**Kick-off: wafer rotation and transfer robot, 150 mm**

We keep older ion implanters running for our customers. Their load-side wafer handlers are worn out and spares have dried up, so we will build our own: 60 a year.

The unit takes one wafer from a track, centres it, turns its flat to a set angle and hands it to a second track 90° away. Wafers follow SEMI M1: 150 mm, 57.5 mm flat, 28 g.

**Fixed by the implanter**
- Four M6 threads on 160 x 100 mm. The two tracks' centre lines cross midway across the 100 mm, 51 mm in from one short side.
- The deck is closed: nothing may hang below it.
- Tracks carry wafers 350.5 mm above the deck and end 195 mm from the crossing point. Stay inside that circle, except on one side, where 300 mm is free, tubes included.
- The cabinet has 24 V DC, three stepper drivers (1.2 A a phase), switched air at 0.4 MPa and vacuum at -70 kPa.

**Targets**
- Height up to 480 mm; mass up to 12 kg, so one technician can lift it.
- One wafer every 15 s.
- Accept wafers that stop up to 1.5 mm short or long.
- Centre within 0.5 mm; set the flat within 0.5°.
- Meet each track within 1 mm sideways.
- Clean room: no bearing, slide or gear above the wafer. Metal parts earthed.
- Whatever touches the wafer comes off with hand tools while the unit stays bolted down.
- Build cost around 6,000 euros; tooling for the whole unit under 8,000 euros.

Processes and suppliers are open.

# The design

## What the wafer and the machine ask

The wafer weighs 0.27 N, so the loads come from the unit's own moving mass, its belts and its air. The swivel sets the largest torque. If all 10 kg sat 100 mm from the axis, reaching 60°/s in 0.1 s would take 10 x 0.1² x 10.5 = 1.1 N m.

Three stepper drivers and switched air split the work. Swivel, wafer rotation and transport get motors; the two lifts only need end positions, so they get cylinders.

## Carrying the wafer across 90°

| Question | Chosen | Rejected, and why |
|---|---|---|
| Transfer | Two-belt conveyor on a swivelling frame | Jointed arm: it must reach 195 + 75 = 270 mm and fold inside 195 mm. It needs several low-play joints and a blade that fits into the track. |
| Centring | Conical cup that rises round the wafer | Driven jaws: another drive, with slides beside the wafer |
| Chuck lift | Carried by the cup stage, 30 mm stroke | Separate 50 mm lift from the frame: the errors of two guides come between cup and spindle |
| Swivel motor | Upright beside the axis, belt inside the base | In line: an 85 mm gearmotor under 35 mm of bearings puts the swivel plate at least 45 mm higher. Only 24 mm is free under the chuck cylinder. |

The belts run 66 mm apart with their tops at 350.5 mm. Acetal guides 151.5 mm apart steer the wafer.

## Cup, chuck and light beam

The cup's rear rim stands at 347.5 mm, 3 mm under the wafer; its front rim, at 357 mm, stops the wafer. The cone narrows from 159 mm at the front rim to 150.3 mm at the ledge. A wafer midway between the guides may lie 2.1 mm short or 2.8 mm long and still slide in.

A 20 mm stroke lifts the ledge to 360 mm, 9.5 mm above the belts. The conveyor arm stays inside the cup, which has a gate for it; 4 mm remain between cup floor and arm. The 48 mm chuck passes a 53 mm hole in the arm, and after its own 30 mm stroke it turns the wafer 9 mm above the cup's front rim.

The chuck's three ring grooves cover 2π x (8.5 + 14 + 19.5) x 3 = 790 mm², so 70 kPa holds the wafer with 55 N. A light beam crosses at radius 73 mm. The round edge, at 75 mm, blocks it; the flat, at 69.3 mm, lets it through.

## Drives against loads

| Axis | Needed | Available |
|---|---|---|
| Swivel | 1.1 N m | 0.5 N m x 9 x 0.81 x 48/22 = 8 N m at stall; half at speed |
| Cup lift | About 3 kg, 29 N | 0.4 MPa x 314 mm² = 126 N |
| Chuck lift | About 1 kg, 10 N | 126 N |
| Chuck | 0.005 N m for the wafer, plus seal drag | 0.13 N m x 72/20 = 0.47 N m; rated at 0.4 |
| Conveyor | Friction of a 0.27 N wafer | 0.05 N m on a 6 mm radius = 8 N |

**Swivel belt.** Stall puts 7.95 / 0.0382 = 208 N in the belt. On the gearhead's own shaft the pinion would hang 43 mm down: 8.9 N m, or 178 MPa in 8 mm steel, with the gearhead's bearings holding that lever. So the pinion runs on its own pin between two 688 bearings 20.5 mm apart. The upper one takes 208 x 11/20.5 = 112 N of belt pull. An Oldham coupling rated at 6 N m brings 3.6 N m of torque and allows 1 mm of offset.

**Swivel bearings.** A matched pair of 7005 bearings sits 23 mm apart between centres. With 10 kg taken 50 mm off the axis, the tilt puts 4.9 / 0.023 = 213 N on each. The belt pulls 17 mm below the lower one, which adds up to 208 x 40/23 = 362 N there at stall. Spacers ground to one length keep the maker's preload.

**Lift guides.** The cup stage runs on a 15 mm profile rail. A 10 mm ball spline guides the chuck carriage and also stops it turning, so no second shaft is needed. At full air force, 36 mm from the spline, it bends with 126 x 36 = 4.5 N m: 46 MPa in a plain 10 mm round, and somewhat more with its ball tracks and tapped end. Each rod drives through a steel button in a T-slot, free by 0.5 mm all round, so the cylinders do not steer the guides.

**Chuck drive.** With 400 half steps and 3.6:1, one step is 0.25°. Direct drive would give 0.9°, and rounding alone would use 0.45° of the 0.5° allowed.

## Making sixty a year

The tooling limit pays for a casting pattern but not for dies. Only the base is cast, because it combines foot, belt tunnel, bearing boss and motor housing. It gets 6 mm cast walls, thinner where the motor housing is milled out, and 1° of outside draft. Plates are milled; brackets are laser cut and folded.

| Pieces | Material | Process |
|---|---|---|
| Base | Aluminium A356 | Sand cast, milled, painted |
| Swivel plate, side plates, web | Aluminium 6061 | Milled, painted |
| Post, arm, crossbar, beam, slider, carriage, supports, lift plate | Aluminium 6061 | Milled, anodised |
| Cup | Aluminium 6061 | Turned, milled, anodised, sealed with PTFE |
| Flange, gland, sheaves, sensor heads | Aluminium 6061 | Turned, anodised |
| Chuck | Aluminium 6061 | Turned, milled, ground, nickel plated |
| Swivel shaft | Steel C45 | Turned, blackened |
| Spindle, axles | Stainless 420 | Cut from stock, machined, hardened, ground |
| Pinion pin, spacers, rod buttons | Stainless 303 | Turned |
| Cover, box, drive plate, top bar | Steel DC01 | Laser cut; folded |
| Mast, perch, vanes, fitting bracket | Steel C45 | Laser cut, folded |
| Guides / bush, optic sleeves | Acetal | Milled / turned |

Motors, gearhead, cylinders, rail, spline, bearings, belts, toothed pulleys, sensors and fittings are bought.

## Cords, tubes and earth

Three coiled cords rise from the swivel plate to the moving stages, clipped at both ends. Two 6 mm tubes loop from the base to the chuck cylinder's valves, and a 4 mm tube takes vacuum to the spindle. Panel plugs have 12, 15 and 9 poles, so none fits another's mate. Earth leads go to base, web, slider and carriage.

## Building it and reaching the belts

1. Bearings, spacers, retainer and gearmotor go into the base, then the pinion block from below.
2. The frame is pressed into the bearings. Wheel, nut, belt and the pinion's lower support follow from below; the jack screw tightens the belt.
3. Rail, cup cylinder and cup stage go on. A setting sleeve centres the spindle before the support screws are tightened; the lift plate's holes allow 0.6 mm each way.
4. Cup, chuck, conveyor, sensor arm, covers and cables follow.

The transport belts run on pulleys outside the arm and slip off sideways. The chuck lifts out through the arm; the cup needs the chuck and the conveyor off first.

## Check against the brief

| Target | Verdict |
|---|---|
| M6 pattern, closed deck | Met: 160 x 100 mm slots, with the swivel axis midway across and 51 mm in from one short side; nothing below the mounting face |
| Wafer height | Met: 350.5 mm |
| 195 mm circle | Met by the unit itself: the conveyor's tip sweeps 190 mm. The cabinet's free leads and vacuum tube behind the box and its tubes to the cup lift are to be tested. |
| 300 mm on one side | About 270 mm with the frame in mid-position; tube loops at both swivel ends to be tested |
| Height 480 mm | Met: 433 mm over the screw heads |
| Mass 12 kg | 10 kg estimated; to be weighed |
| 15 s a wafer | Swings 3.0 + belts 4.3 + lifts 2.5 + two turns 2.0 = 11.8 s; ramps and vacuum delay to be tested |
| Arrival ±1.5 mm | Long: met, 2.8 mm. Short: met, 2.1 mm midway between the guides. The largest wafer in SEMI M1, 150.2 mm, has the least room: 1.97 mm to the rear rim, of which √(1.97² - 0.65²) = 1.86 mm is left when it lies 0.65 mm to one side, against a guide. A 157 mm mouth would leave it 1.4 mm. To be tested. |
| Centring 0.5 mm | The cup leaves 0.25 mm round the smallest wafer in SEMI M1, 149.8 mm, which can shift about 0.4 mm if its flat lies beside the gate, which leaves 0.1 mm for the spindle's offset; to be tested together with the spindle setting. A 150.5 mm seat would leave it 0.35 mm and let it shift 0.4 x 0.35/0.25, about 0.6 mm. The largest wafer, 150.2 mm, still has 0.05 mm all round. |
| Flat 0.5° | 0.25° steps; to be tested |
| Track alignment 1 mm | To be tested. A motor step is 0.3 mm at the tip, but each degree of gearhead play is 1.5 mm. Half a degree and one step already make 1.05 mm, so the maker's figure for play is needed before release; if it is that large, a low-play gearhead must go in. |
| Cabinet supply | Met: three motors at 1.2 A, 24 V sensors, two cylinders, one vacuum line |
| Nothing running above the wafer | Met: the highest bearing ends at 347.6 mm |
| Earthing | Leads and bare joint faces provided; continuity to be tested. The two optical cans are live and sit in insulating sleeves. |
| Wafer-contact parts off in place | Met: the belts slip off, the guides unscrew from above, the chuck is held by one set screw, and the cup by four screws; it lifts out once chuck and conveyor are off |
| Cost and tooling | Not costed; prices for the pattern, the made pieces and the bought parts have to be added up before release. One pattern, milled plates, folded sheet, catalogue drives and no encoders serve them. |

Weak spots still open:
- There are no brakes, so both lifts sink without air. Piloted check valves at the cylinders would hold them.
- There are no encoders, so a lost swivel step shows only at the station sensors. The cabinet must read them before each transfer.
- The cabinet's leads and vacuum tube to the box and its tubes to the cup lift hang free and follow the swivel without a guide. One has to be added; it isn't in the model yet.
- Changing the swivel belt means unbolting the unit.
- The acetal guides and the cup's anodised cone do not drain charge. Dissipative acetal and a nickel-plated cone would.

design.py (build123d, millimetres) builds the pieces and their assembly, and ends with product, the parts list, where each made piece names the folder of its shop programs. Its other words: bodies: what moves as one, the first standing still; joins: how the copies of a body hold; joints: a tree, each at 0 in the pose drawn; stops: copies that meet at the end of a range; couples: gears, screws, belts and cables; cables: drawn only; order: each copy with the way it comes from, and how far; show: about six seconds of the product at work; stands: false if it is held, hung or bolted down; mounted: what a wall, door or bench holds; part_of: the larger machine; yearly: how many are made in a year; spec: the ratings, loads, sizes and flows of such a product; drives: what moves each axis; tools: tool points with their payload. Part 1 of 5:

FILE: design.py
"""Wafer rotation and transfer unit for 150 mm wafers: swivel, cup lift, chuck lift, chuck and belt conveyor."""
import math
from dataclasses import dataclass
from functools import cache

from build123d import *

# The origin is on the swivel axis in the mounting face; the conveyor points to +y.

UP, DOWN, FRONT, REAR, LEFT, RIGHT = (0, 0, 1), (0, 0, -1), (0, -1, 0), (0, 1, 0), (-1, 0, 0), (1, 0, 0)
SIDES = (-1, 1)
PITCH = {2: 0.4, 2.5: 0.45, 3: 0.5, 4: 0.7, 5: 0.8, 6: 1}  # ISO 261 coarse
CLEAR = {2: 2.4, 2.5: 2.9, 3: 3.4, 4: 4.5, 5: 5.5, 6: 6.6}  # ISO 273 medium
CAP_HEAD = {2.5: (4.5, 2), 3: (5.5, 2.5), 4: (7, 3), 5: (8.5, 4), 6: (10, 5)}  # ISO 4762: head, key
COUNTERBORE = {3: 6, 4: 8, 5: 9.5, 6: 11}
WASHER = {3: (7, 0.5), 4: (8, 0.8), 5: (10, 1)}  # captive washers: outside, thickness
LEAD_IN, REAM, DRILL_POINT, DRILL_WEB = 0.4, 0.2, 118, 0.2
FLANGE_PLAY, GLAND_PLAY, SOCKET_PLAY, HOLDER_PLAY, AXLE_PLAY = 0.06, 0.04, 0.04, 0.04, 0.01  # off the shafts of these fits
CLINCH = {3: (4.2, 6.3, 1.5), 4: (5.4, 7.9, 2)}  # clinch nuts: hole, body, height
HARD_BEND = 1.5  # inner bend radius of C45 sheet, in thicknesses
WAFER_D, WAFER_KG = 150, 0.028  # SEMI M1
BEAM_R = 73  # the light beam crosses the wafer's flat
SWIVEL_RANGE, CUP_STROKE, CHUCK_STROKE = 45, 20, 30

# Base
FOOT_X, FOOT_W, FOOT_T, FOOT_R = (-120, 62), 132, 9, 6
FOOT_SLOT_X, FOOT_SLOT_Y, FOOT_SLOT_L = (-109, 51), 50, 18  # for M6, 160 x 100
BASE_DRAFT, BASE_WALL, BASE_ROUND = 1, 6, 2.5
PEDESTAL_R, TUNNEL_H, NOTCH_R = 61, 42, 14
CROWN_R, CROWN_H = 46, 52
HOUSING_X, HOUSING_W, HOUSING_H, HOUSING_R = (-207, -134), 91, 62, 5
POCKET_X, POCKET_W, POCKET_H, POCKET_R = (-202, -139.5), 81, 55, 6.5
BEARING_TOP = 65
STACK_PROUD = 0.7  # the two rings may be 0.5 narrow together, and the retainer still clamps them
BOSS_R, BOSS_Z = 32, (27, BEARING_TOP - STACK_PROUD)
PAD_X, PAD_W, PAD_H = (-108, -80), 38, 43
SPOT_D, SIDE_FACE_Y, END_FACE_X, REAR_FACE_H, SEAT_END = 9, 44.5, -205.5, 24, -134
COVER_SCREW_X, COVER_SCREW_Z, JACK_Z = (-193, -153), 12, 36
TRAY_T, TRAY_L, TRAY_H, TRAY_CHEEK, TRAY_PLAY = 2, 56, 16, 7, 0.2

# Swivel drive
SWIVEL_BEARING = (25, 47, 12)  # 7005, a matched pair back to back: between equal spacers the nut gives it the maker's preload
LIP_D, LOWER_BEARING_Z, RETAINER_T, RETAINER_PCD = 42, 30, 3, 55
UPPER_BEARING_Z = BEARING_TOP - SWIVEL_BEARING[2]
SPACER_Z = LOWER_BEARING_Z + SWIVEL_BEARING[2]
SPACER_L, SHOULDER_D, SLEEVE_EDGE = UPPER_BEARING_Z - SPACER_Z, 31, 0.3
SPACER_COLLAR = (LIP_D - 1.2, 2)  # keeps the inner spacer within the shaft's lead-in until the shaft comes, then runs clear of the outer one: diameter, distance from each bearing
STOP_ANGLE, STOP_R, STOP_PIN, STOP_EAR = SWIVEL_RANGE + 3, 43, (6, 16), (47, 14)  # hard stops; ear: radius, width
AT5, SWIVEL_TEETH, SWIVEL_BELT_TEETH, SWIVEL_BELT_W, SWIVEL_BELT_Z = 5, (48, 22), 100, 10, 19
SWIVEL_CENTRES = 161.2
GEARHEAD_S, GEARHEAD_H, GEARHEAD_PCD, GEARHEAD_OFFSET, GEARHEAD_SHAFT = 60, 31, 70, 10, (8, 14)  # the shaft is ordered short
MOTOR_X = -SWIVEL_CENTRES - GEARHEAD_OFFSET
MOTOR_D, MOTOR_FLANGE, MOTOR_H, OUTPUT_HOLE, TENSION_TRAVEL = 56.4, 5, 54, 39, 4
TENSION_L, TENSION_W, TENSION_T, BLOCK_W = 57, 70, 8, 40
# The pinion runs between two 688 bearings, which take the belt's pull; an Oldham coupling brings it torque alone
PINION_BEARING, PINION_BEARING_Z, PINION_LIP, PINION_END_PLAY = (8, 16, 5), (5.5, 26), (14, 1), 0.2  # lip: bore, thickness
PINION_FACE, PINION_RIM, PINION_BORE = 11, (38, 1), 10
BLOCK_Z = PINION_BEARING_Z[1]
WELL_D, WELL_Z, KEY_HOLE = 30, BLOCK_Z + PINION_BEARING[2] + PINION_END_PLAY + PINION_LIP[1], 5.5
COUPLING_D, COUPLING_L, COUPLING_HUB, COUPLING_TENON, COUPLING_Z = 26, 25.6, 7.3, (6, 4.5), WELL_Z + 0.6
COUPLING_GRIP, COUPLING_FLAT = 10, 1  # each shaft's flat: length, depth
STEADY_Z, STEADY_T, STEADY_LEG, STEADY_NOSE, STEADY_PITCH = 4, 7, 17, 12, (13, 30)  # pitch of its screws and of its dowels
LEG_X = MOTOR_X + (STEADY_LEG - TENSION_L) / 2
PIN_Z, PIN_SHOULDER, PIN_COLLAR, PIN_FITS = PINION_BEARING_Z[0] - 0.5, (10, 0.7), 12, (0.009, 0.03, -0.01)  # m5 in the bearings, s6 in the pinion, g6 in the coupling
SHAFT_Z, SHAFT_SEAT_D, SHAFT_FLANGE_D, SHAFT_FLANGE_T, SHAFT_PCD, SPIGOT_H = 6, 20, 76, 6, 64, 2
NUT_Z, NUT_T, NUT_PITCH, KEY, KEY_Z = 7, 6, 1, (6, 14), 22.5  # KM4 nut, DIN 6885 key
RING_D, RING_BORE, RING_H, RING_END, RING_FLAT = 122, 98, 20, 127, 60
VANE_ANGLE, VANE_W, VANE_T, VANE_H, VANE_R, VANE_Z, VANE_PITCH = 117, 17, 1.5, 15, 82, 57, 9  # the vanes lie flat, in the sensors' slots
SLOT_X, SLOT_Y, SLOT_PITCH, SENSOR_BLOCK = -94, 16, 19, (21, 8, 27)

# Fitting bracket
FITTING_X, FITTING_T, FITTING_Y, FITTING_Z = (-199, -142), 2, 75, (4, 23, 109)
BULKHEAD_X, BULKHEAD_Z, BULKHEAD_HOLE, BULKHEAD_PLATE = (-229, -210), 77, 12.5, (-239, -184, 30)
BANJO_Y, BANJO_LEAN, BANJO_REACH, ELBOW_RISE, ELBOW_YAW, ELBOW_REACH = 54, 25, 22, 35, 35, 20
PLUG_H, PLUG_L, PLUG_PITCH, CORD_PLUG_PITCH, BASE_PLUG = 14, 24, 4, 5, (-168, 88)
PLUG_COLUMNS, CORD_PLUG_COLUMNS = (4, 5, 3), (3, 2)  # base, signals, motors; chuck motor, reed switches: none fits another's mate

# Frame
PLATE_Z, PLATE_T, PLATE_FRONT, PLATE_BORE = 75, 10, -64, 52
DECK_Z = PLATE_Z + PLATE_T
SIDE_X, SIDE_T, SIDE_RELIEF, SIDE_RELIEF_Z, FRAME_TOP = 39, 10, 4, 115, 282
SIDE_Y, SIDE_TOE, SIDE_KNEE, SIDE_BROW = (10, 38), (-14, 88), 113, (25, 258, 273)
WEB_Y, WEB_T, WEB_HOLE = 27, 10, (-30, 95, 13)
WEB_MID, WEB_REAR = WEB_Y + WEB_T / 2, WEB_Y + WEB_T
WEB_GAP = 0.2  # under the web, so that the frame stands on its side plates
POST_Y, POST_T, POST_Z, POST_HOLE, POST_PITCH = 80, 16, 223, (316, 8), 42
POST_MID = (POST_Z + FRAME_TOP) / 2
SPARE_SIDE_HOLES = ((44, 218), (44, 245), (44, 272))
COVER_Y, COVER_Z, SHEET_T, COVER_SLOT = (24.5, 101), (92, 214), 1.2, 12
BOX_X, BOX_Z, BOX_FRONT_Z, BOX_HOLE = (-51, 76), (53, 217), 68, (50, 128, 16)
BOX_MID = sum(BOX_X) / 2
BOARD_L, BOARD_H, BOARD_T, BOARD_HOLES, BOARD_Z, STANDOFF_L, PILLAR_L = 115, 131, 1.6, (105, 121), 136.5, 10, 30
BOARD_Y = COVER_Y[1] + STANDOFF_L
SOCKETS = {1: (5, -12), 2: (-8, -34), 3: (-42, -53), 4: (-40, 52), 5: (17, -53), 6: (3, -53), 7: (-27, -53), 8: (-11, -53), 9: (31, -53), 10: (42, -53), 11: (-20, 52)}
LID_Y, LID_T = BOARD_Y + BOARD_T + PILLAR_L, FITTING_T  # the panel plugs latch in one thickness
BOX_D = LID_Y - COVER_Y[1] - 0.3  # the lid rests on the pillars
LID_PLUGS, LID_UNION = ((45, 109), (45, 69)), (-20, 63)

# Cup lift
RAIL_L, RAIL_Z, RAIL_PITCH, RAIL_H, RUNNER_Z, RUNNER_HOLES = 92, 235, 40, 16, 236, (25, 20)
RAIL_W, RUNNER_W, RAIL_SEAT, RUNNER_SEAT, SEAT_ROOM = 15, 32, 1.5, 2, 1  # each is pushed against the left shoulder of its seat
RAIL_Y = WEB_REAR - RAIL_SEAT
CYLINDER_S, CYLINDER_HOLES, ROD_D, ROD_OUT, ROD_FLATS, BORE_D, PISTON_T, CYLINDER_END = 36, 22, 10, 8, 9, 20, 8, 4
MAGNET_Z = CYLINDER_END + PISTON_T / 2  # one reed sits here, the other a stroke higher
# The switches lie along the stroke in a groove of the barrel, under clamps whose nuts slide in a T-slot beside it
SWITCH_SLOT_X, SWITCH_NECK, SWITCH_SLOT, SWITCH_NUT = 6, (3.3, 1.2), (5.7, 4), (5.5, 1.8)  # widths and depths
SWITCH_X, SWITCH_Y, SWITCH_Z, SWITCH_LEAD = (4.5, 8.5), (-6, 10), (-2, 3), 5  # from the slot, from the reed's gap, from the barrel's face
CLAMP_X, CLAMP_W, CLAMP_T, CLAMP_HEEL, CLAMP_SHIFT = (-3.5, 11), 8, 4.5, (1.5, 0.3), -2
# Floating joint of both lifts: a steel button on the rod's end lies in a T-slot, with room all round and a little play along the rod
BUTTON_D, BUTTON_H, BUTTON_FLOAT, BUTTON_PLAY, T_SLOT_LIP = 16, 7, 0.5, 0.1, 3
CUP_CYLINDER_Y, CUP_CYLINDER_Z, CUP_CYLINDER_L, CUP_PORTS = 70, 145, 56, (10, 46)
SHELF_W, SHELF_T, NIPPLE_L = 44, 12, 35
SLIDER_Y, SLIDER_W, SLIDER_T, SLIDER_FOOT = RAIL_Y + RAIL_H, 48, 9, (28, 79, 12)  # foot: width, rear face, height
SLIDER_Z = CUP_CYLINDER_Z + CUP_CYLINDER_L + ROD_OUT
LIFT_Z, LIFT_T, LIFT_W, LIFT_D, LIFT_NOSE = 178, 6, 78, 50, (15, -58)
SUPPORT_T, SUPPORT_H, SUPPORT_PITCH = 8, 102, 30
SETTING_HOLE = 5.2  # the lift plate shifts 0.6 each way under the supports, to centre the spindle in the cup
SUPPORT_X, SUPPORT_Z = (LIFT_W - SUPPORT_T) / 2, LIFT_Z + LIFT_T
CAP_D, CAP_W, CAP_T, CAP_Z = 92, 52, 9, SUPPORT_Z + SUPPORT_H
FLANGE_D, FLANGE_FLAT, FLANGE_T, FLANGE_Z, FLANGE_SPIGOT = 134, -44.5, 11, CAP_Z + CAP_T, (40, 3)
BUSH, BUSH_GRIP = (11, 14, 10), 0.08  # a dry guard with 0.5 of room round the spindle, which runs in its ball bearings alone
SOCKET_D, SOCKET_L, SOCKET_RIM, SOCKET_PCD = 22, 10, (39, 3), 30  # with the bush socket out, the chuck belt passes over the spindle
SOCKET_Z = FLANGE_Z + FLANGE_T + FLANGE_SPIGOT[1]
CUP_D, CUP_H, CUP_FLOOR, CUP_Z, CUP_PCD = 162, 51, 6, FLANGE_Z + FLANGE_T, 108
CUP_MOUTH, CUP_SEAT, CUP_SEAT_H, CUP_FLOOR_D, CUP_WELL = 159, WAFER_D + 0.3, 34, 122, 8  # for wafers of 149.8 to 150.2
CUP_LEDGE = 140  # it takes a wafer that arrives up to 2.1 short of centre or 2.8 beyond it
CUP_STEP, CUP_SLOT, CUP_CORNER, CUP_GATE = 9.5, (30, -55), 7, (74, 48, 30)  # gate: width, its front edge, flare in degrees

# Chuck lift and chuck
CHUCK_CYLINDER_L, CHUCK_PORTS = 69, (7, 59)
CHUCK_CYLINDER_Z = LIFT_Z - CHUCK_CYLINDER_L
SPLINE_Y, SPLINE_D, SPLINE_Z, SPLINE_NUT, SPLINE_NUT_Z = -36, 10, (121, 222), (18, 28), 164
SPLINE_KEY, SPLINE_KEY_Z, SPLINE_KEYWAY, SPLINE_KEY_PLAY = (3, 8, 4.8), 179, 1.5, 0.01  # key: width, length, height; depth in the nut
SPLINE_FLAT = (1, 7.5)  # at the shaft's upper end: depth, length
HOLDER_D, HOLDER_L, HOLDER_FLANGE, HOLDER_PITCH, HOLDER_BOSS = 25, 16, (46, 30, 4), 35, (22, 9.5)
CARRIAGE_Z, CARRIAGE_T, FORK_T, CARRIAGE_W, CARRIAGE_TAIL = 214, 14, 10, 72, (56, 23)
CARRIAGE_Y, FORK_W = (-94, -45, -30), 44  # fork's tip, step, shoulder
STEPPER_S, STEPPER_L, STEPPER_HOLES, STEPPER_PILOT, STEPPER_SHAFT = 42, 34, 31, 22, (5, 24)  # NEMA 17
GT2, CHUCK_TEETH, CHUCK_BELT_TEETH, CHUCK_BELT_W, CHUCK_BELT_Z, CHUCK_CENTRES = 2, (72, 20), 120, 6, 234.5, 72.08
FORK_Z, MOTOR_SHEET_T, MOTOR_SHEET_W, MOTOR_SHEET_L, MOTOR_SHEET_SCREWS = CARRIAGE_Z + FORK_T, 2, 59, 44, (52, 30)
CHEEK_T, CHEEK_L, CHEEK_H, CHEEK_PITCH, CHEEK_WINDOW = 6, 32, 28, 24, 13
CHEEK_X, CHEEK_Y = (CARRIAGE_W - CHEEK_T) / 2, CARRIAGE_Y[0] + CHEEK_L / 2
BRIDGE_Z, BRIDGE_T = FORK_Z + CHEEK_H, 3
PERCH_T, PERCH_W, PERCH_FOOT, PERCH_H, PERCH_Y, PERCH_PITCH = 2, 22, 48, 27, (-87, -62.5), 31
HEAD_D, HEAD_H, HEAD_TIP, HEAD_PITCH, HEAD_CABLE_Z, HEAD_CABLE_D, OPTIC_D, OPTIC_L = 19, 20, (9, 5), 13, 6, 4.5, 5, 10
# The cans of emitter and receiver are live, so each is pressed into an insulating sleeve; their leads are sleeved too
OPTIC_SEAT, OPTIC_LIP, OPTIC_GRIP, OPTIC_PLAY = (7, 10), (4, 1.5), 0.1, 0.1  # seat in the head: diameter, depth; the sleeve's lip: bore, height
GLAND_Z, GLAND_D, GLAND_SPIGOT, GLAND_PCD = LIFT_Z + ROD_OUT, 40, (23, 18.8), 33
GLAND_BORE, GLAND_FLOOR, GLAND_RELIEF, PORT_Z, PORT_ANGLE, PORT_FLAT = 13, 9.5, 17, 197, -55, 18.5
LIP_SEAL, LIP_SEAL_Z = (10, 16, 4), 199.5  # its open side looks up, so the air presses the lip on
SPINDLE_BEARING, SPINDLE_BEARING_Z = (10, 19, 5), (205.5, 228)  # 6800; the upper one lies inside the wheel, near the belt's plane
WAVE, WAVE_H = (15.3, 18.6, 0.25), 0.8  # 1.9 high when free; it pushes the outer rings apart with 17 to 31 N
SPINDLE_END_PLAY = 0.4  # under the carriage's lip, where the upper outer ring floats: the gland seats on its flange
CARRIAGE_BOSS, WHEEL_FACE, WHEEL_HUB, WHEEL_RECESS = (26, 6.7), 8, (20, 11), (28, 5)  # diameters and heights
SPINDLE_D, SPINDLE_BORE, SPINDLE_Z, SPINDLE_STEM_Z, SPINDLE_NOSE, FLAT = 10, 4, (197.5, 329), 247, 9, 0.5
SPINDLE_TIP, SPINDLE_TIP_Z = 8, 323  # the O-ring passes the set screw's hole untouched
SPINDLE_LEAD = (0.8, 3)  # the cone at its foot opens the seal's lip: rise, length
NOSE_SEAL_Z, SEAL_CORD, SEAL_GROOVE = 326.5, 1.5, (2, 1.2)
CLIP_T, CLIP_GROOVE = 1, (9.6, 1.1)  # DIN 471
CHUCK_Z, CHUCK_D, CHUCK_H, CHUCK_HUB, CHUCK_RIM, CHUCK_SET_Z = 316, 48, 20, (18, 9), 4, 4
CHUCK_CHAMBER, CHUCK_GROOVES, GROOVE, CHUCK_HOLES = (13.5, 13.5, 16), (8.5, 14, 19.5), (3, 0.5), (1.5, 5.5)

# Conveyor
ARM_Z, ARM_T, ARM_W, ARM_Y, ARM_BORE, ARM_SCREW_X = 336, 12, 58, (-41, 187), 53, 21.5
CHANNEL_W, CHANNEL_FLOOR, ARM_NOTCH, ARM_RELIEF_Y, ARM_SLOT = 30, 4, (20, -30.5, 175), 159, (154, 20, 11)
CHANNEL_Z, EAR_T = ARM_Z + CHANNEL_FLOOR, 2.5
ARM_SIDE_HOLE, ARM_FLOOR_HOLE = (73, 344), (-8, 31)  # spare
AXLE_Y, AXLE_Z, AXLE_D, AXLE_L, AXLE_BEARING = (-34.5, 180), 343.5, 3, 78, (3, 7, 3, 8.1, 0.8)  # F683
CORD_D, CORD_X, GROOVE_PITCH = 2, 33, 4.4  # round belts
SHEAVE_PD, SHEAVE_RIM, SHEAVE_W, SHEAVE_HUB, SHEAVE_BOSS = 12, 1, 4.6, (10, 4), (4.6, 0.85)
DRIVE_PD, DRIVE_HUB, DRIVE_X, DRIVE_Y, DRIVE_Z = 21.5, (13, 8), 15, 121, 257
DRIVE_CORD_X = CORD_X - GROOVE_PITCH
DRIVE_PLATE_T, DRIVE_PLATE_H, DRIVE_PLATE_TIP, DRIVE_PLATE_FOOT, DRIVE_PLATE_PITCH = 2, 68, (142.5, 39), 20, 52
SENSOR_Y, SENSOR_PITCH, EDGE_SENSOR_Y, EDGE_SENSOR_PITCH, SADDLE_Y, SADDLE_PITCH, SPARE_ARM_Y = 105, 20, 51, 15, 143, 15, 130
CROSSBAR_Y, CROSSBAR_W, CROSSBAR_L, CROSSBAR_T, CROSSBAR_BELLY, CROSSBAR_PITCH = 111, 29, 212, 8, (42, 46, 12), 20
CORD_WAY, GUIDE_X, SPARE_GUIDE_X, BEAM_SCREW_X = (40, 3), 80, 67.5, 99.5  # the spare holes set the guides for 125 mm wafers
GUIDE_GAP, GUIDE_T, GUIDE_H, GUIDE_Y, GUIDE_LEAD = WAFER_D + 1.5, 8, 20, (32, 159), (22, 5)

# Sensor arm
BEAM_X, BEAM_H, BEAM_Y, BEAM_HOLE_Y, BEAM_HOLE_Z = (88, 103), 20, (-70, 125.5), (-62, -49.5, -37), (339.5, 352.5)
MAST_T, MAST_Y, MAST_Z = 3, (-70, -40), (328, 428)
MAST_HEAD_X, MAST_HEAD_Y, MAST_KNEE_X, MAST_SCREWS = (36, 72), (-86, -60), 62, ((48, -75), (63, -75))
BAR_T, BAR_X, BAR_Y, BAR_LIP, BAR_HOLE = 2, (-16, 69), (-86.5, -59), 11, 2.4
BAR_TIE_HOLE, HEAD_TRAVEL = (30, -65, 3.2), 3
BAR_Z = MAST_Z[1] - MAST_T

# Where each piece has its origin
TENSION_AT = Pos(MOTOR_X, 0, POCKET_H)
SHAFT_AT = Pos(0, 0, SHAFT_Z)
STEADY_AT, PIN_AT = (Pos(-SWIVEL_CENTRES, 0, z) for z in (STEADY_Z, PIN_Z))
COUPLING_AT = [Pos(-SWIVEL_CENTRES, 0, COUPLING_Z), Pos(-SWIVEL_CENTRES, 0, COUPLING_Z + COUPLING_L) * Rot(180, 0, 0) * Rot(0, 0, 90)]
RETAINER_AT = Pos(0, 0, BEARING_TOP)
RING_AT = Pos(0, 0, PLATE_Z - RING_H)
PLATE_AT = Pos(0, 0, PLATE_Z)
SIDE_AT = Pos(SIDE_X, 0, DECK_Z)
WEB_AT = Pos(0, WEB_Y, DECK_Z)
POST_AT = Pos(0, POST_Y, POST_Z)
SHELF_AT = Pos(0, WEB_REAR, CUP_CYLINDER_Z - SHELF_T)
SLIDER_AT = Pos(0, SLIDER_Y, SLIDER_Z)
CUP_CYLINDER_AT, CHUCK_CYLINDER_AT = Pos(0, CUP_CYLINDER_Y, CUP_CYLINDER_Z), Pos(0, 0, CHUCK_CYLINDER_Z)
BUTTON_AT = [Pos(0, CUP_CYLINDER_Y, SLIDER_Z) * Rot(0, 0, 90), Pos(0, 0, GLAND_Z) * Rot(0, 0, 180)]  # each T-slot is open along x
LIFT_AT = Pos(0, 0, LIFT_Z)
SUPPORT_AT = [Pos(s * SUPPORT_X, 0, SUPPORT_Z) for s in SIDES]
CAP_AT, FLANGE_AT, SOCKET_AT, CUP_AT = (Pos(0, 0, z) for z in (CAP_Z, FLANGE_Z, SOCKET_Z, CUP_Z))
HOLDER_AT, SPLINE_NUT_AT = (Pos(0, SPLINE_Y, z) for z in (SUPPORT_Z, SPLINE_NUT_Z))
SPLINE_KEY_AT = Pos(0, SPLINE_Y + SPLINE_NUT[0] / 2 - SPLINE_KEYWAY, SPLINE_KEY_Z) * Rot(-90, 0, 0)
CARRIAGE_AT, GLAND_AT, SPINDLE_AT, CHUCK_AT = Pos(0, 0, CARRIAGE_Z), Pos(0, 0, GLAND_Z) * Rot(0, 0, PORT_ANGLE), Pos(0, 0, SPINDLE_Z[0]), Pos(0, 0, CHUCK_Z)
MOTOR_SHEET_AT = Pos(0, -CHUCK_CENTRES, FORK_Z)
CHEEK_AT = [Pos(s * CHEEK_X, CHEEK_Y, FORK_Z) for s in SIDES]
BRIDGE_AT, PERCH_AT = Pos(0, CHEEK_Y, BRIDGE_Z), Pos(0, -BEAM_R, BRIDGE_Z + BRIDGE_T)
HEAD_AT = [PERCH_AT * Pos(0, 0, PERCH_H), Pos(0, -BEAM_R, BAR_Z - BAR_T) * Rot(180, 0, 0)]
ARM_AT, CROSSBAR_AT = Pos(0, 0, ARM_Z), Pos(0, CROSSBAR_Y, ARM_Z)
GUIDE_AT = [Pos(GUIDE_X, sum(GUIDE_Y) / 2, ARM_Z), Pos(-GUIDE_X, sum(GUIDE_Y) / 2, ARM_Z + GUIDE_H) * Rot(0, 180, 0)]
BEAM_AT, MAST_AT, BAR_AT = Pos(BEAM_X[0], 0, ARM_Z), Pos(BEAM_X[1], 0, MAST_Z[0]), Pos(0, -BEAM_R, BAR_Z)
DRIVE_PLATE_AT = Pos(DRIVE_X, DRIVE_Y, DRIVE_Z)
COVER_AT, BOX_AT, LID_AT = Pos(0, COVER_Y[1], COVER_Z[0]), Pos(BOX_MID, COVER_Y[1], BOX_Z[0]), Pos(BOX_MID, LID_Y, BOX_Z[0])
TRAY_AT, FITTING_AT = Pos(sum(COVER_SCREW_X) / 2, 0, 1), Pos(sum(FITTING_X) / 2, FITTING_Y, 0)
BULKHEAD_PLATE_AT = Pos(BULKHEAD_X[0], FITTING_Y + FITTING_T, BULKHEAD_Z)
SENSOR_BLOCK_AT = [Pos(SLOT_X, -SLOT_Y, PAD_H), Pos(SLOT_X, SLOT_Y, PAD_H) * Rot(0, 0, 180)]
VANE_AT = [Rot(0, 0, s * VANE_ANGLE) * Pos(RING_FLAT, 0, VANE_Z - VANE_T / 2) for s in SIDES]


def facing(way, *points):
    """Places at these points whose z looks along way."""
    return [Location(Plane(origin=p, x_dir=REAR if abs(way[0]) > 0.99 else RIGHT, z_dir=way)) for p in points]


def grid(dx, dy, x=0, y=0, z=0):
    return [(x + i * dx / 2, y + j * dy / 2, z) for i in SIDES for j in SIDES]


def circle_of(pcd, angles, x=0, y=0, z=0):
    return [(x + pcd / 2 * math.cos(math.radians(a)), y + pcd / 2 * math.sin(math.radians(a)), z) for a in angles]


@dataclass
class Screws:
    """Like screws of one joint. Each place is under a head; the thread bites after grip."""
    kind: str  # cap, washer (cap screw with captive washer), pan, sunk or set
    d: float
    length: float
    grip: float
    places: list
    finish: str = "black steel"


CORNERS = (45, 135, 225, 315)
SIDE_OUT = SIDE_X + SIDE_T
GEARHEAD_TOP = HOUSING_H + GEARHEAD_H
BOARD_POINTS = [(BOX_MID + x, BOARD_Z + z) for x, z, _ in grid(*BOARD_HOLES)]
BOX_POINTS = [(x, z) for x in (-30, 30) for z in (110, 180)]
CLIP_SHEET = 0.8
CLIP_AT = [*[p * Rot(0, 0, 90) for p in facing(FRONT, (-54, PLATE_FRONT, PLATE_Z + PLATE_T / 2), (42, PLATE_FRONT, PLATE_Z + PLATE_T / 2))],
           Pos(34, -22, DECK_Z) * Rot(0, 0, 120),
           facing(LEFT, (-CARRIAGE_W / 2, CHEEK_Y + 11, FORK_Z + 15))[0] * Rot(0, 0, 90),
           facing(RIGHT, (CARRIAGE_W / 2, CHEEK_Y + 11, FORK_Z + 15))[0] * Rot(0, 0, 180),
           facing(DOWN, (SUPPORT_X, -6, LIFT_Z))[0] * Rot(0, 0, 180)]
SWITCH_AT = [barrel * facing(FRONT, (SWITCH_SLOT_X, -CYLINDER_S / 2, MAGNET_Z + z))[0]
             for barrel, stroke in ((CHUCK_CYLINDER_AT, CHUCK_STROKE), (CUP_CYLINDER_AT * Rot(0, 0, -90), CUP_STROKE)) for z in (0, stroke)]
CLAMP_AT = [p * Pos(0, CLAMP_SHIFT, 0) for p in SWITCH_AT]
SLOT_SENSOR_AT = [facing((0, s, 0), (SLOT_X, s * SLOT_Y, VANE_Z))[0] for s in SIDES]
WHEEL_SET_Z = CHUCK_BELT_Z + 7.5
SHEAVE_X = CORD_X - SHEAVE_W / 2  # a sheave's inner rim
SHEAVE_AT = [*facing(LEFT, *[(-SHEAVE_X, y, AXLE_Z) for y in AXLE_Y]), *facing(RIGHT, (SHEAVE_X, AXLE_Y[0], AXLE_Z))]
TWIN_AT = facing(RIGHT, (SHEAVE_X, AXLE_Y[1], AXLE_Z))[0]
DRIVE_SHEAVE_AT = facing(LEFT, (DRIVE_CORD_X + SHEAVE_W / 2, DRIVE_Y, DRIVE_Z))[0] * Rot(0, 0, -90)
SHEAVE_SET = Pos(AXLE_D / 2 - FLAT / 2 + 3, 0, SHEAVE_W + SHEAVE_HUB[1] / 2) * Rot(0, 90, 0)
STEPPER_FLAT = STEPPER_SHAFT[0] / 2 - FLAT
# Earth lugs on base, web (two), slider and carriage; their seats are masked bare
LUG_T, LUG_BARREL = 0.75, (3.3, 6.2, 11)  # barrel: diameter, from, to
EARTH_AT = [*facing(REAR, (sum(COVER_SCREW_X) / 2, SIDE_FACE_Y + FITTING_T, COVER_SCREW_Z)),
            *[p * Rot(0, 0, 90) for p in facing(REAR, *[(s * 12, WEB_REAR, 118) for s in SIDES])],
            *facing(REAR, (0, SLIDER_Y + SLIDER_T, 268)), Pos(-29, -37, CARRIAGE_Z + CARRIAGE_T) * Rot(0, 0, -90)]
BRIGHT = "zinc steel"

# Set screws, the screws of rods, spline and steady, and the shaft nut go in with thread locker.
SCREWS = {
    "Retainer screw": Screws("sunk", 3, 10, RETAINER_T, facing(UP, *circle_of(RETAINER_PCD, CORNERS, z=BEARING_TOP + RETAINER_T))),
    "Steady screw": Screws("cap", 4, 25, 17, facing(DOWN, *[(LEG_X, s * STEADY_PITCH[0] / 2, BLOCK_Z - 17) for s in SIDES])),
    "Gearhead screw": Screws("washer", 4, 50, GEARHEAD_TOP + MOTOR_FLANGE - POCKET_H, facing(UP, *circle_of(GEARHEAD_PCD, CORNERS, x=MOTOR_X, z=GEARHEAD_TOP + MOTOR_FLANGE))),
    "Jack screw": Screws("washer", 4, 16, MOTOR_X - TENSION_L / 2 - END_FACE_X, facing(LEFT, (END_FACE_X, 0, JACK_Z))),
    "Tray front screw": Screws("cap", 4, 10, SIDE_FACE_Y - POCKET_W / 2, facing(FRONT, *[(x, -SIDE_FACE_Y, COVER_SCREW_Z) for x in COVER_SCREW_X])),
    "Tray rear screw": Screws("cap", 4, 12, SIDE_FACE_Y + FITTING_T - POCKET_W / 2, facing(REAR, *[(x, SIDE_FACE_Y + FITTING_T, COVER_SCREW_Z) for x in COVER_SCREW_X])),
    "Bulkhead plate screw": Screws("washer", 3, 6, FITTING_T, facing(FRONT, *[(BULKHEAD_PLATE[1] - 7, FITTING_Y, BULKHEAD_Z + s * 8) for s in SIDES])),
    "Sensor block screw": Screws("cap", 3, 30, SENSOR_BLOCK[2] - 4, facing(UP, *grid(13, 2 * SLOT_Y - SENSOR_BLOCK[1], x=SLOT_X, z=PAD_H + SENSOR_BLOCK[2] - 4))),
    "Slot sensor screw": Screws("cap", 3, 10, 3, [p * Pos(0, s * SLOT_PITCH / 2, 3) for p in SLOT_SENSOR_AT for s in SIDES]),
    "Shaft screw": Screws("sunk", 4, 12, SHAFT_FLANGE_T, facing(DOWN, *circle_of(SHAFT_PCD, CORNERS, z=PLATE_Z - SHAFT_FLANGE_T))),
    "Ring screw": Screws("cap", 4, 16, 10, facing(DOWN, *circle_of((RING_D + RING_BORE) / 2, (-90, 0, 90), z=PLATE_Z - 10))),
    "Vane screw": Screws("cap", 3, 6, VANE_T, [p * q for p in VANE_AT for q in facing(RIGHT, *[(VANE_T, s * VANE_PITCH / 2, VANE_H - 5) for s in SIDES])]),
    "Side plate screw": Screws("cap", 5, 12, 4.5, facing(DOWN, *[(s * (SIDE_X + SIDE_T / 2), y, DECK_Z - 4.5) for s in SIDES for y in (5, WEB_MID)])),
    "Web screw": Screws("cap", 4, 14, 5.5, [p for s in SIDES for p in facing((s, 0, 0), *[(s * (SIDE_X + 5.5), WEB_MID, z) for z in (108, 139, 174)])]),
    "Rail screw": Screws("cap", 3, 12, 5.5, facing(REAR, *[(0, RAIL_Y + 5.5, RAIL_Z + k * RAIL_PITCH) for k in (-1, 0, 1)])),
    "Shelf screw": Screws("cap", 5, 14, 4.5, facing(FRONT, *[(s * 10, WEB_REAR - 4.5, CUP_CYLINDER_Z - SHELF_T / 2) for s in SIDES])),
    "Cup cylinder screw": Screws("cap", 5, 20, SHELF_T, facing(DOWN, *grid(CYLINDER_HOLES, CYLINDER_HOLES, y=CUP_CYLINDER_Y, z=CUP_CYLINDER_Z - SHELF_T))),
    "Slider screw": Screws("cap", 3, 8, 4.6, facing(REAR, *[(x, SLIDER_Y + 4.6, RUNNER_Z + z) for x, z, _ in grid(*RUNNER_HOLES)])),
    "Rod screw": Screws("sunk", 6, 16, BUTTON_H, [p * Pos(0, 0, BUTTON_H) for p in BUTTON_AT]),
    "Hanger screw": Screws("cap", 5, 16, 5.5, facing(UP, *[(s * 11, SLIDER_Y + SLIDER_T / 2, FLANGE_Z + 5.5) for s in SIDES])),
    "Chuck cylinder screw": Screws("sunk", 5, 14, LIFT_T, facing(UP, *grid(CYLINDER_HOLES, CYLINDER_HOLES, z=SUPPORT_Z))),
    "Switch screw": Screws("pan", 3, 8, CLAMP_T + SWITCH_NECK[1], [p * Pos(0, 0, CLAMP_T) for p in CLAMP_AT], BRIGHT),
    "Holder screw": Screws("cap", 4, 10, HOLDER_FLANGE[2], facing(UP, *[(s * HOLDER_PITCH / 2, SPLINE_Y, SUPPORT_Z + HOLDER_FLANGE[2]) for s in SIDES])),
    "Spline nut set screw": Screws("set", 3, 6, 0, facing(REAR, (0, SPLINE_Y + SPLINE_NUT[0] / 2 + 6, LIFT_Z - 6.5))),  # takes the play out of the keyed nut
    "Support screw": Screws("washer", 4, 16, LIFT_T, facing(DOWN, *grid(2 * SUPPORT_X, SUPPORT_PITCH, z=LIFT_Z))),
    "Flange screw": Screws("cap", 4, 25, CAP_T + 6.5, facing(UP, *grid(2 * SUPPORT_X, SUPPORT_PITCH, z=FLANGE_Z + 6.5))),
    "Socket screw": Screws("sunk", 3, 8, SOCKET_RIM[1], facing(UP, *circle_of(SOCKET_PCD, (0, 180), z=SOCKET_Z + SOCKET_RIM[1]))),
    "Cup screw": Screws("sunk", 4, 14, CUP_FLOOR, facing(UP, *circle_of(CUP_PCD, (30, 150, 210, 330), z=CUP_Z + CUP_FLOOR))),
    "Spline screw": Screws("sunk", 5, 14, CARRIAGE_Z + CARRIAGE_T - SPLINE_Z[1], facing(UP, (0, SPLINE_Y, CARRIAGE_Z + CARRIAGE_T))),
    "Spline set screw": Screws("set", 5, 8, 0, facing(FRONT, (0, SPLINE_Y - SPLINE_D / 2 + SPLINE_FLAT[0] - 8, SPLINE_Z[1] - 3.5))),
    "Gland screw": Screws("cap", 3, 16, 10, facing(UP, *circle_of(GLAND_PCD, (0, 120, 240), z=CARRIAGE_Z + 10))),
    "Chuck motor screw": Screws("pan", 3, 6, MOTOR_SHEET_T, facing(UP, *grid(STEPPER_HOLES, STEPPER_HOLES, y=-CHUCK_CENTRES, z=FORK_Z + MOTOR_SHEET_T))),
    "Motor sheet screw": Screws("cap", 3, 8, MOTOR_SHEET_T, facing(UP, *grid(*MOTOR_SHEET_SCREWS, y=-CHUCK_CENTRES, z=FORK_Z + MOTOR_SHEET_T))),
    "Cheek screw": Screws("cap", 3, 16, FORK_T, facing(DOWN, *grid(2 * CHEEK_X, CHEEK_PITCH, y=CHEEK_Y, z=CARRIAGE_Z))),
    "Bridge screw": Screws("cap", 3, 8, BRIDGE_T, facing(UP, *grid(2 * CHEEK_X, CHEEK_PITCH, y=CHEEK_Y, z=BRIDGE_Z + BRIDGE_T))),
    "Perch screw": Screws("washer", 3, 6, PERCH_T, facing(UP, *[(s * PERCH_PITCH / 2, CHEEK_Y, BRIDGE_Z + BRIDGE_T + PERCH_T) for s in SIDES])),
    "Lower head screw": Screws("cap", 3, 8, PERCH_T, [HEAD_AT[0] * p for p in facing(DOWN, *[(s * HEAD_PITCH / 2, 0, -PERCH_T) for s in SIDES])]),
    "Upper head screw": Screws("washer", 3, 8, BAR_T, [HEAD_AT[1] * p for p in facing(DOWN, *[(s * HEAD_PITCH / 2, 0, -BAR_T) for s in SIDES])]),
    "Optic set screw": Screws("set", 2.5, 5, 0, [p * facing(REAR, (0, (OPTIC_SEAT[0] - OPTIC_PLAY) / 2 + 5, HEAD_H - 7))[0] for p in HEAD_AT]),
    "Chuck set screw": Screws("set", 3, 4, 0, facing(FRONT, (0, FLAT - SPINDLE_NOSE / 2 - 4, CHUCK_Z + CHUCK_SET_Z))),
    "Post screw": Screws("cap", 5, 25, POST_T, facing(REAR, *[(x, POST_Y + POST_T, POST_MID + z) for x, z, _ in grid(2 * SIDE_X + SIDE_T, POST_PITCH)])),
    "Arm screw": Screws("cap", 6, 16, 5.5, facing(UP, *[(s * ARM_SCREW_X, POST_Y + POST_T / 2, ARM_Z + 5.5) for s in SIDES])),
    "Crossbar screw": Screws("cap", 6, 16, 5.5, facing(UP, *[(s * ARM_SCREW_X, CROSSBAR_Y, ARM_Z + 5.5) for s in SIDES])),
    "Guide screw": Screws("washer", 3, 25, GUIDE_H, facing(UP, *grid(2 * GUIDE_X, CROSSBAR_PITCH, y=CROSSBAR_Y, z=ARM_Z + GUIDE_H))),
    "Beam screw": Screws("washer", 3, 25, BEAM_H, facing(UP, *[(BEAM_SCREW_X, CROSSBAR_Y + s * CROSSBAR_PITCH / 2, ARM_Z + BEAM_H) for s in SIDES])),
    "Mast screw": Screws("washer", 3, 12, MAST_T, facing(RIGHT, *[(BEAM_X[1] + MAST_T, BEAM_HOLE_Y[0], z) for z in BEAM_HOLE_Z])),
    "Bar screw": Screws("washer", 4, 8, MAST_T, facing(UP, *[(x, y, MAST_Z[1]) for x, y in MAST_SCREWS])),
    "Channel screw": Screws("pan", 3, 6, EAR_T, facing(UP, *[(s * pitch / 2, y, CHANNEL_Z + EAR_T) for y, pitch in ((SENSOR_Y, SENSOR_PITCH), (EDGE_SENSOR_Y, EDGE_SENSOR_PITCH), (SADDLE_Y, SADDLE_PITCH)) for s in SIDES])),
    "Sheave set screw": Screws("set", 2, 3, 0, [p * SHEAVE_SET for p in (*SHEAVE_AT, TWIN_AT)]),
    "Drive set screw": Screws("set", 3, 4, 0, [DRIVE_SHEAVE_AT * Pos(STEPPER_FLAT + 4, 0, SHEAVE_W + DRIVE_HUB[1] / 2) * Rot(0, 90, 0)]),
    "Drive motor screw": Screws("pan", 3, 6, DRIVE_PLATE_T, facing(RIGHT, *[(DRIVE_X + DRIVE_PLATE_T, DRIVE_Y + s * STEPPER_HOLES / 2, DRIVE_Z - s * STEPPER_HOLES / 2) for s in SIDES]), BRIGHT),
    "Drive plate screw": Screws("washer", 4, 10, DRIVE_PLATE_T, facing(REAR, *[(DRIVE_X - 11, POST_Y + POST_T + DRIVE_PLATE_T, DRIVE_Z + s * DRIVE_PLATE_PITCH / 2) for s in SIDES])),
    "Cover screw": Screws("pan", 4, 8, SHEET_T, [p for s in SIDES for p in facing((s, 0, 0), *[(s * (SIDE_OUT + SHEET_T), WEB_MID - 1, z) for z in (119, 207)])], BRIGHT),
    "Tie screw": Screws("pan", 4, 8, 0, facing(RIGHT, (SIDE_OUT, *SPARE_SIDE_HOLES[0])), BRIGHT),
    "Plate screw": Screws("washer", 5, 10, 0, facing(UP, *[(s * 50, -29, DECK_Z) for s in SIDES])),  # spare, for cable clamps
    "Base earth screw": Screws("washer", 4, 14, LUG_T + FITTING_T + SIDE_FACE_Y - POCKET_W / 2, [EARTH_AT[0] * Pos(0, 0, LUG_T)], BRIGHT),
    "Earth screw": Screws("washer", 4, 8, LUG_T, [p * Pos(0, 0, LUG_T) for p in EARTH_AT[1:]], BRIGHT),
    "Box screw": Screws("pan", 4, 6, SHEET_T, facing(REAR, *[(x, COVER_Y[1] + SHEET_T, z) for x, z in BOX_POINTS])),
    "Lid screw": Screws("pan", 3, 6, LID_T, facing(REAR, *[(x, LID_Y + LID_T, z) for x, z in BOARD_POINTS])),
    **{name: Screws("washer", 4, 8, CLIP_SHEET, [p * Pos(0, 0, CLIP_SHEET) for p in clips])
       for name, clips in (("Clip screw", CLIP_AT[:2]), ("Deck screw", CLIP_AT[2:3]), ("Cheek clip screw", CLIP_AT[3:5]))},
    "Lift clip screw": Screws("pan", 4, 6, CLIP_SHEET, [CLIP_AT[5] * Pos(0, 0, CLIP_SHEET)], BRIGHT),
    "Coupling set screw": Screws("set", 4, 8, 0, [p * facing(RIGHT, (GEARHEAD_SHAFT[0] / 2 - COUPLING_FLAT + 8, 0, COUPLING_HUB / 2))[0] for p in COUPLING_AT]),
    "Chuck wheel set screw": Screws("set", 3, 4, 0, facing(FRONT, (0, FLAT - SPINDLE_D / 2 - 4, WHEEL_SET_Z))),
    "Chuck pinion set screw": Screws("set", 3, 5, 0, facing(RIGHT, (STEPPER_FLAT + 5, -CHUCK_CENTRES, CHUCK_BELT_Z + 9))),
}


# Dowels and the stop pin: diameter, length, and the places of their middles
DOWELS = {
    "Steady dowel": (4, 8, facing(UP, *[(LEG_X, s * STEADY_PITCH[1] / 2, BLOCK_Z) for s in SIDES])),
    "Shaft dowel": (3, 6, facing(UP, (0, SHAFT_PCD / 2, PLATE_Z))),
    "Ring dowel": (4, 8, facing(UP, *circle_of((RING_D + RING_BORE) / 2, (-112, 60), z=PLATE_Z))),
    "Web dowel": (4, 8, facing(UP, *[(s * 18, WEB_MID, DECK_Z) for s in SIDES])),
    "Side plate dowel": (4, 8, facing(RIGHT, *[(s * SIDE_X, WEB_MID, z) for s in SIDES for z in (156, 265)])),
    "Post dowel": (4, 8, facing(REAR, *[(s * (SIDE_X + SIDE_T / 2), POST_Y, POST_MID) for s in SIDES])),
    "Arm dowel": (4, 8, facing(UP, *[(s * 11, POST_Y + POST_T / 2, ARM_Z) for s in SIDES])),
    "Crossbar dowel": (4, 8, facing(UP, *[(s * ARM_SCREW_X, CROSSBAR_Y + 10, ARM_Z) for s in SIDES])),
    "Beam dowel": (4, 8, facing(UP, *[(BEAM_X[0] + 5, CROSSBAR_Y + s * CROSSBAR_PITCH / 2, ARM_Z) for s in SIDES])),
    "Stop pin": (*STOP_PIN, facing(UP, (0, STOP_R, BEARING_TOP + STOP_PIN[1] / 2))),
    "Shelf dowel": (3, 6, facing(REAR, *[(s * 18, WEB_REAR, CUP_CYLINDER_Z - SHELF_T / 2) for s in SIDES])),
    "Hanger dowel": (4, 8, facing(UP, *[(s * 19, SLIDER_Y + SLIDER_T / 2, FLANGE_Z) for s in SIDES])),
    "Cap dowel": (3, 16, facing(UP, *[(s * SUPPORT_X, 0, CAP_Z + CAP_T / 2) for s in SIDES])),
    "Cup dowel": (3, 6, facing(UP, (CUP_PCD / 2, 0, CUP_Z))),
}
# In the piece that goes onto these pairs of pins, the first sits in a reamed hole and the second in a slot, which takes up the error of their distance
SLOTTED = {"Side plate dowel": (3, 4), "Ring dowel": (2, 1), **{f"{name} dowel": (1, 2) for name in ("Steady", "Web", "Shelf", "Hanger", "Cap", "Crossbar", "Beam")}}
DOWEL_SLOT_PLAY = (1, 0.04, 0.5)  # along, across, and past the pin's end
# Screws that go into clinch nuts: the sheet that carries the nuts, and its thickness
CLINCHED = {"Box screw": ("Cover", SHEET_T), "Bar screw": ("Top bar", BAR_T), "Bulkhead plate screw": ("Bulkhead plate", FITTING_T)}


# Features that many pieces share
def block(x, y, z, mode=Mode.ADD):
    """A box between these limits."""
    with Locations((sum(x) / 2, sum(y) / 2, sum(z) / 2)):
        Box(abs(x[1] - x[0]), abs(y[1] - y[0]), abs(z[1] - z[0]), mode=mode)


def rod(d, z0, z1, places=((0, 0, 0),), mode=Mode.ADD):
    """A cylinder from z0 to z1 along the z of each place."""
    with Locations(*places), Locations((0, 0, (z0 + z1) / 2)):
        Cylinder(d / 2, abs(z1 - z0), mode=mode)


def bore(d, z0, z1, places=((0, 0, 0),)):
    rod(d, z0, z1, places, Mode.SUBTRACT)


def lead_in(d, places, size=LEAD_IN):
    """The chamfer at the mouth of a bore."""
    with Locations(*places), Locations((0, 0, -size / 2)):
        Cone(d / 2, d / 2 + size, size, mode=Mode.SUBTRACT)


def seen_from(origin, name):
    return [origin.inverse() * p for p in SCREWS[name].places]

def clearance(name, origin=Location(), sink=0):
    """Clearance holes for these screws, countersunk for sunk heads, or counterbored so far above the head's seat."""
    s, places = SCREWS[name], seen_from(origin, name)
    bore(CLEAR[s.d], -s.grip, 0, places)
    if s.kind == "sunk":
        lead_in(CLEAR[s.d], places, (2.24 * s.d - CLEAR[s.d]) / 2)
    if sink:
        bore(COUNTERBORE[s.d], 0, sink, places)


def tapped(name, origin=Location(), through=0, travel=0):
    """Tapped holes for these screws: through so much metal, or blind with a run-out past the tip and its travel."""
    s, places = SCREWS[name], seen_from(origin, name)
    if s.kind == "set":
        return bore(s.d, -s.length - 1, through, places)
    depth = s.grip + through if through else s.length + travel + 1.5 * PITCH[s.d]
    bore(s.d, -depth, -s.grip, places)
    if not through:
        bore(s.d - PITCH[s.d], -depth - 2 * PITCH[s.d], -depth, places)


def clinch_holes(name, origin):
    s = SCREWS[name]
    bore(CLINCH[s.d][0], -s.grip - CLINCHED[name][1], -s.grip, seen_from(origin, name))


def doweled(name, origin, only=None):
    """Blind holes, reamed H7, for these pins, or for the one of this number; the drill goes a little further."""
    d, length, places = DOWELS[name]
    places, r = [origin.inverse() * p for n, p in enumerate(places, 1) if only in (None, n)], (d - REAM) / 2
    reamed, drilled = length / 2 + 0.2, length / 2 + 0.8
    tip = drilled + (r - DRILL_WEB / 2) / math.tan(math.radians(DRILL_POINT / 2))
    with BuildPart(mode=Mode.PRIVATE) as hole:
        revolve(section([(0, -tip), (DRILL_WEB / 2, -tip), (r, -drilled), (r, drilled), (DRILL_WEB / 2, tip), (0, tip)]), Axis.Z)
        rod(d, -reamed, reamed)
    with Locations(*places):
        add(hole.part, mode=Mode.SUBTRACT)


def dowel_slot(name, origin):
    """The slot for the second pin of a pair, which points at the first: a sketch through the pin's middle, and its depth from there."""
    (d, length, places), (along, across, past) = DOWELS[name], DOWEL_SLOT_PLAY
    first, second = (Plane(origin.inverse() * places[n - 1]) for n in SLOTTED[name])
    return slots([(0, 0)], d + along, d + across, plane=Plane(second.origin, x_dir=first.origin - second.origin, z_dir=second.z_dir)), length / 2 + past


def hole_and_slot(name, origin):
    doweled(name, origin, SLOTTED[name][0])
    extrude(*dowel_slot(name, origin), both=True, mode=Mode.SUBTRACT)


def outline(points, plane=Plane.XY):
    """A sketch through (u, v) points; a third number rounds that corner."""
    with BuildSketch() as sketch:
        Polygon(*[p[:2] for p in points], align=None)
        for u, v, r in [p for p in points if len(p) == 3]:
            fillet(sketch.vertices().sort_by_distance((u, v, 0))[0], r)
    face = sketch.face()
    return plane * (face if face.normal_at().Z > 0 else -face)


def section(points):
    """The half section (radius, z) of a turned piece."""
    return outline(points, Plane.XZ)


def mirrored(points):
    """The points and, backwards, their mirror images about u = 0."""
    return [*points, *[(-p[0], *p[1:]) for p in reversed(points)]]


def folded(points, t, plane, bend=1):
    """The edge of a sheet that is bent square at each inner point, radius bend x t inside; the sheet lies left of the way."""
    small, large = bend * t, (bend + 1) * t
    ways = [(Vector(*b) - Vector(*a)).normalized() for a, b in zip(points, points[1:])]
    left = [Vector(-w.Y, w.X) * t for w in ways]
    near, far = [points[0]], [tuple(Vector(*points[0]) + left[0])[:2]]
    for p, a, b, m, n in zip(points[1:], ways, ways[1:], left, left[1:]):
        outer = a.cross(b).Z > 0
        near.append((*p, large if outer else small))
        far.append((*tuple(Vector(*p) + m + n)[:2], small if outer else large))
    return outline([*near, points[-1], tuple(Vector(*points[-1]) + left[-1])[:2], *reversed(far)], plane)


def slots(points, length, width, angle=0, plane=Plane.XY):
    with BuildSketch() as sketch:
        with Locations(*[p[:2] for p in points]):
            SlotOverall(length, width, rotation=angle)
    return plane * sketch.sketch


def rounded(x, y, r, plane=Plane.XY):
    return outline([(x[0], y[0], r), (x[1], y[0], r), (x[1], y[1], r), (x[0], y[1], r)], plane)


def hexagon(across, z, plane=Plane.XY):
    return plane.offset(z) * Face(Wire.make_polygon(circle_of(across / math.cos(math.pi / 6), range(0, 360, 60))))


def about(width, middle=0):
    return (middle - width / 2, middle + width / 2)


def button_slots(place):
    """The two steps of a rod button's T-slot, for its neck and its head, each a sketch at its lower face."""
    return [slots([(GLAND_D / 2, 0)], GLAND_D + d + 2 * BUTTON_FLOAT, d + 2 * BUTTON_FLOAT, plane=Plane(place).offset(z)) for d, z in ((ROD_D, 0), (BUTTON_D, T_SLOT_LIP))]


def t_slot(place):
    neck, head = button_slots(place)
    extrude(neck, T_SLOT_LIP, mode=Mode.SUBTRACT)
    extrude(head, BUTTON_H - T_SLOT_LIP, mode=Mode.SUBTRACT)


# Base
def base_plan(inset=0):
    """Pedestal and belt tunnel in plan, with a notch at each inner foot slot; the tunnel ends inside the motor housing."""
    notch_x, half, tunnel = FOOT_SLOT_X[0], PEDESTAL_R - inset, HOUSING_W / 2 - 1.5 - inset
    with BuildSketch() as plan:
        Circle(half)
        side = mirrored([(tunnel, HOUSING_X[1] - 30), (tunnel, notch_x), (half, notch_x), (half, 0)])
        add(outline([(x, y) for y, x in side]))
        with Locations(*[(notch_x, s * (FOOT_SLOT_Y + 20)) for s in SIDES]):
            SlotCenterToCenter(40, 2 * (NOTCH_R + inset), rotation=90, mode=Mode.SUBTRACT)
        fillet([v for v in plan.vertices() if v.X < notch_x - 5 or v.X < -1 and abs(v.Y) > half - 0.1], HOUSING_R)
    return plan.sketch


@cache
def base_outside():
    with BuildPart() as tower:
        extrude(rounded(HOUSING_X, about(HOUSING_W), HOUSING_R), HOUSING_H, taper=BASE_DRAFT)
    with BuildPart() as tunnel:
        extrude(base_plan(), TUNNEL_H, dir=UP, taper=BASE_DRAFT)
        fillet(tunnel.edges().group_by(Axis.Z)[-1], BASE_ROUND)
    with BuildPart() as foot:
        block((HOUSING_X[0] - 20, FOOT_X[1] + 20), about(FOOT_W + 40), (0, FOOT_T))
        add(tunnel.part)
        fillet(foot.faces().filter_by(Plane.XY).sort_by(Axis.Z)[1].inner_wires()[0].edges(), BASE_ROUND)
        extrude(rounded(FOOT_X, about(FOOT_W), FOOT_R), FOOT_T + 2 * BASE_ROUND, taper=BASE_DRAFT, mode=Mode.INTERSECT)
    with BuildPart() as casting:
        add([tunnel.part, tower.part, foot.part])
        fillet(casting.edges().sort_by_distance((HOUSING_X[1], 0, TUNNEL_H))[0], 3)
        revolve(section([(0, TUNNEL_H - 3), (PEDESTAL_R - 3.5, TUNNEL_H - 3), (PEDESTAL_R - 3.5, TUNNEL_H), (CROWN_R, CROWN_H, 4), (BOSS_R + 0.5, CROWN_H, 3), (BOSS_R, BOSS_Z[1]), (0, BOSS_Z[1])]), Axis.Z)
        extrude(rounded(PAD_X, about(PAD_W), 3, Plane.XY.offset(PAD_H)), TUNNEL_H - PAD_H - 0.2, taper=-55)
        extrude(rounded(about(12, FOOT_X[0]), about(HOUSING_W - 3.6), 2), FOOT_T, taper=BASE_DRAFT)  # fills the nook between foot and notch
    return casting.part


@cache
def base_room():
    """The hollow of the base, open below; the bearing boss hangs into it."""
    with BuildPart() as housing:
        extrude(rounded((HOUSING_X[0] + BASE_WALL + 0.5, HOUSING_X[1] - BASE_WALL - 1), about(HOUSING_W - 2 * BASE_WALL - 1), POCKET_R), POCKET_H - 2, taper=2 * BASE_DRAFT)
        fillet(housing.edges().group_by(Axis.Z)[-1], 3)
    with BuildPart() as room:
        extrude(base_plan(BASE_WALL), TUNNEL_H - BASE_WALL, dir=UP, taper=2 * BASE_DRAFT)
        fillet(room.edges().group_by(Axis.Z)[-1], 3)
        add(housing.part)
        revolve(section([(0, 0), (CROWN_R + 5, 0), (CROWN_R + 4, TUNNEL_H - 1.5, 3), (CROWN_R - 3, CROWN_H - BASE_WALL, 3), (0, CROWN_H - BASE_WALL)]), Axis.Z)
        revolve(section([(0, BOSS_Z[0]), (BOSS_R, BOSS_Z[0], 2), (BOSS_R + 1, CROWN_H - BASE_WALL, 3), (BOSS_R + 6, CROWN_H - BASE_WALL), (BOSS_R + 6, CROWN_H), (0, CROWN_H)]), Axis.Z, mode=Mode.SUBTRACT)
    return room.part


def foot_slots():
    return slots([(x, s * FOOT_SLOT_Y) for x in FOOT_SLOT_X for s in SIDES], FOOT_SLOT_L, CLEAR[6], 90)


def roof_slots():
    """The gearmotor's screws slide in these to tighten the belt."""
    return slots(circle_of(GEARHEAD_PCD, CORNERS, x=MOTOR_X), CLEAR[4] + TENSION_TRAVEL, CLEAR[4], plane=Plane.XY.offset(POCKET_H))


def make_base():
    with BuildPart() as base:
        add(base_outside())
        add(base_room(), mode=Mode.SUBTRACT)
        extrude(rounded(POCKET_X, about(POCKET_W), POCKET_R), POCKET_H, mode=Mode.SUBTRACT)  # for tension plate and tray
        block((HOUSING_X[0], SEAT_END), (SIDE_FACE_Y, HOUSING_W), (0, REAR_FACE_H), Mode.SUBTRACT)  # seat of the fitting bracket
        bore(LIP_D, BOSS_Z[0], BOSS_Z[1])
        bore(SWIVEL_BEARING[1], LOWER_BEARING_Z, BOSS_Z[1])  # H7, both bearings
        lead_in(SWIVEL_BEARING[1], [(0, 0, BOSS_Z[1])])
        extrude(foot_slots(), FOOT_T + BASE_ROUND, mode=Mode.SUBTRACT)
        extrude(roof_slots(), HOUSING_H, mode=Mode.SUBTRACT)
        bore(OUTPUT_HOLE, POCKET_H, HOUSING_H, [(-SWIVEL_CENTRES, 0, 0)])  # the coupling passes here
        for name in ("Jack screw", "Tray front screw", "Tray rear screw", "Base earth screw"):
            clearance(name)
        bore(SPOT_D, 0, 3, SCREWS["Jack screw"].places + SCREWS["Tray front screw"].places)
        tapped("Retainer screw")
        tapped("Sensor block screw", through=PAD_H - TUNNEL_H + BASE_WALL)
    return base.part


def make_tension_plate():
    """Slides with the gearmotor; its block holds the pinion's upper bearing, under a well for the coupling."""
    pinion, low, floor = [(GEARHEAD_OFFSET, 0, 0)], BLOCK_Z - POCKET_H, WELL_Z - POCKET_H
    with BuildPart() as plate:
        extrude(rounded(about(TENSION_L), about(TENSION_W), HOUSING_R), -TENSION_T)
        extrude(rounded(about(TENSION_L), about(BLOCK_W), HOUSING_R), low)
        bore(WELL_D, floor, 0, pinion)
        bore(PINION_LIP[0], low, 0, pinion)
        bore(PINION_BEARING[1], low, floor - PINION_LIP[1], pinion)  # H7
        lead_in(PINION_BEARING[1], facing(DOWN, (GEARHEAD_OFFSET, 0, low)))
        bore(KEY_HOLE, 0, WELL_D / 2, seen_from(TENSION_AT, "Coupling set screw")[:1])
        tapped("Gearhead screw", TENSION_AT, TENSION_T)
        tapped("Jack screw", TENSION_AT, travel=TENSION_TRAVEL / 2)
        tapped("Steady screw", TENSION_AT)
        doweled("Steady dowel", TENSION_AT)
    return plate.part


def make_steady():
    """Carries the pinion's lower bearing; it is dowelled to the tension plate, and comes off to pass the belt."""
    (back, front), half = about(STEADY_LEG, LEG_X + SWIVEL_CENTRES), BLOCK_W / 2
    plan = [(back, -half, HOUSING_R), (front, -half), (STEADY_NOSE, -STEADY_NOSE, 8), (STEADY_NOSE, STEADY_NOSE, 8), (front, half), (back, half, HOUSING_R)]
    with BuildPart() as steady:
        extrude(outline(plan), BLOCK_Z - STEADY_Z)
        block((front, STEADY_NOSE), about(BLOCK_W), (STEADY_T, BLOCK_Z), Mode.SUBTRACT)
        bore(PINION_LIP[0], 0, STEADY_T)
        bore(PINION_BEARING[1], PINION_BEARING_Z[0] - STEADY_Z, STEADY_T)  # H7
        lead_in(PINION_BEARING[1], [(0, 0, STEADY_T)])
        clearance("Steady screw", STEADY_AT, STEADY_T)
        hole_and_slot("Steady dowel", STEADY_AT)
    return steady.part
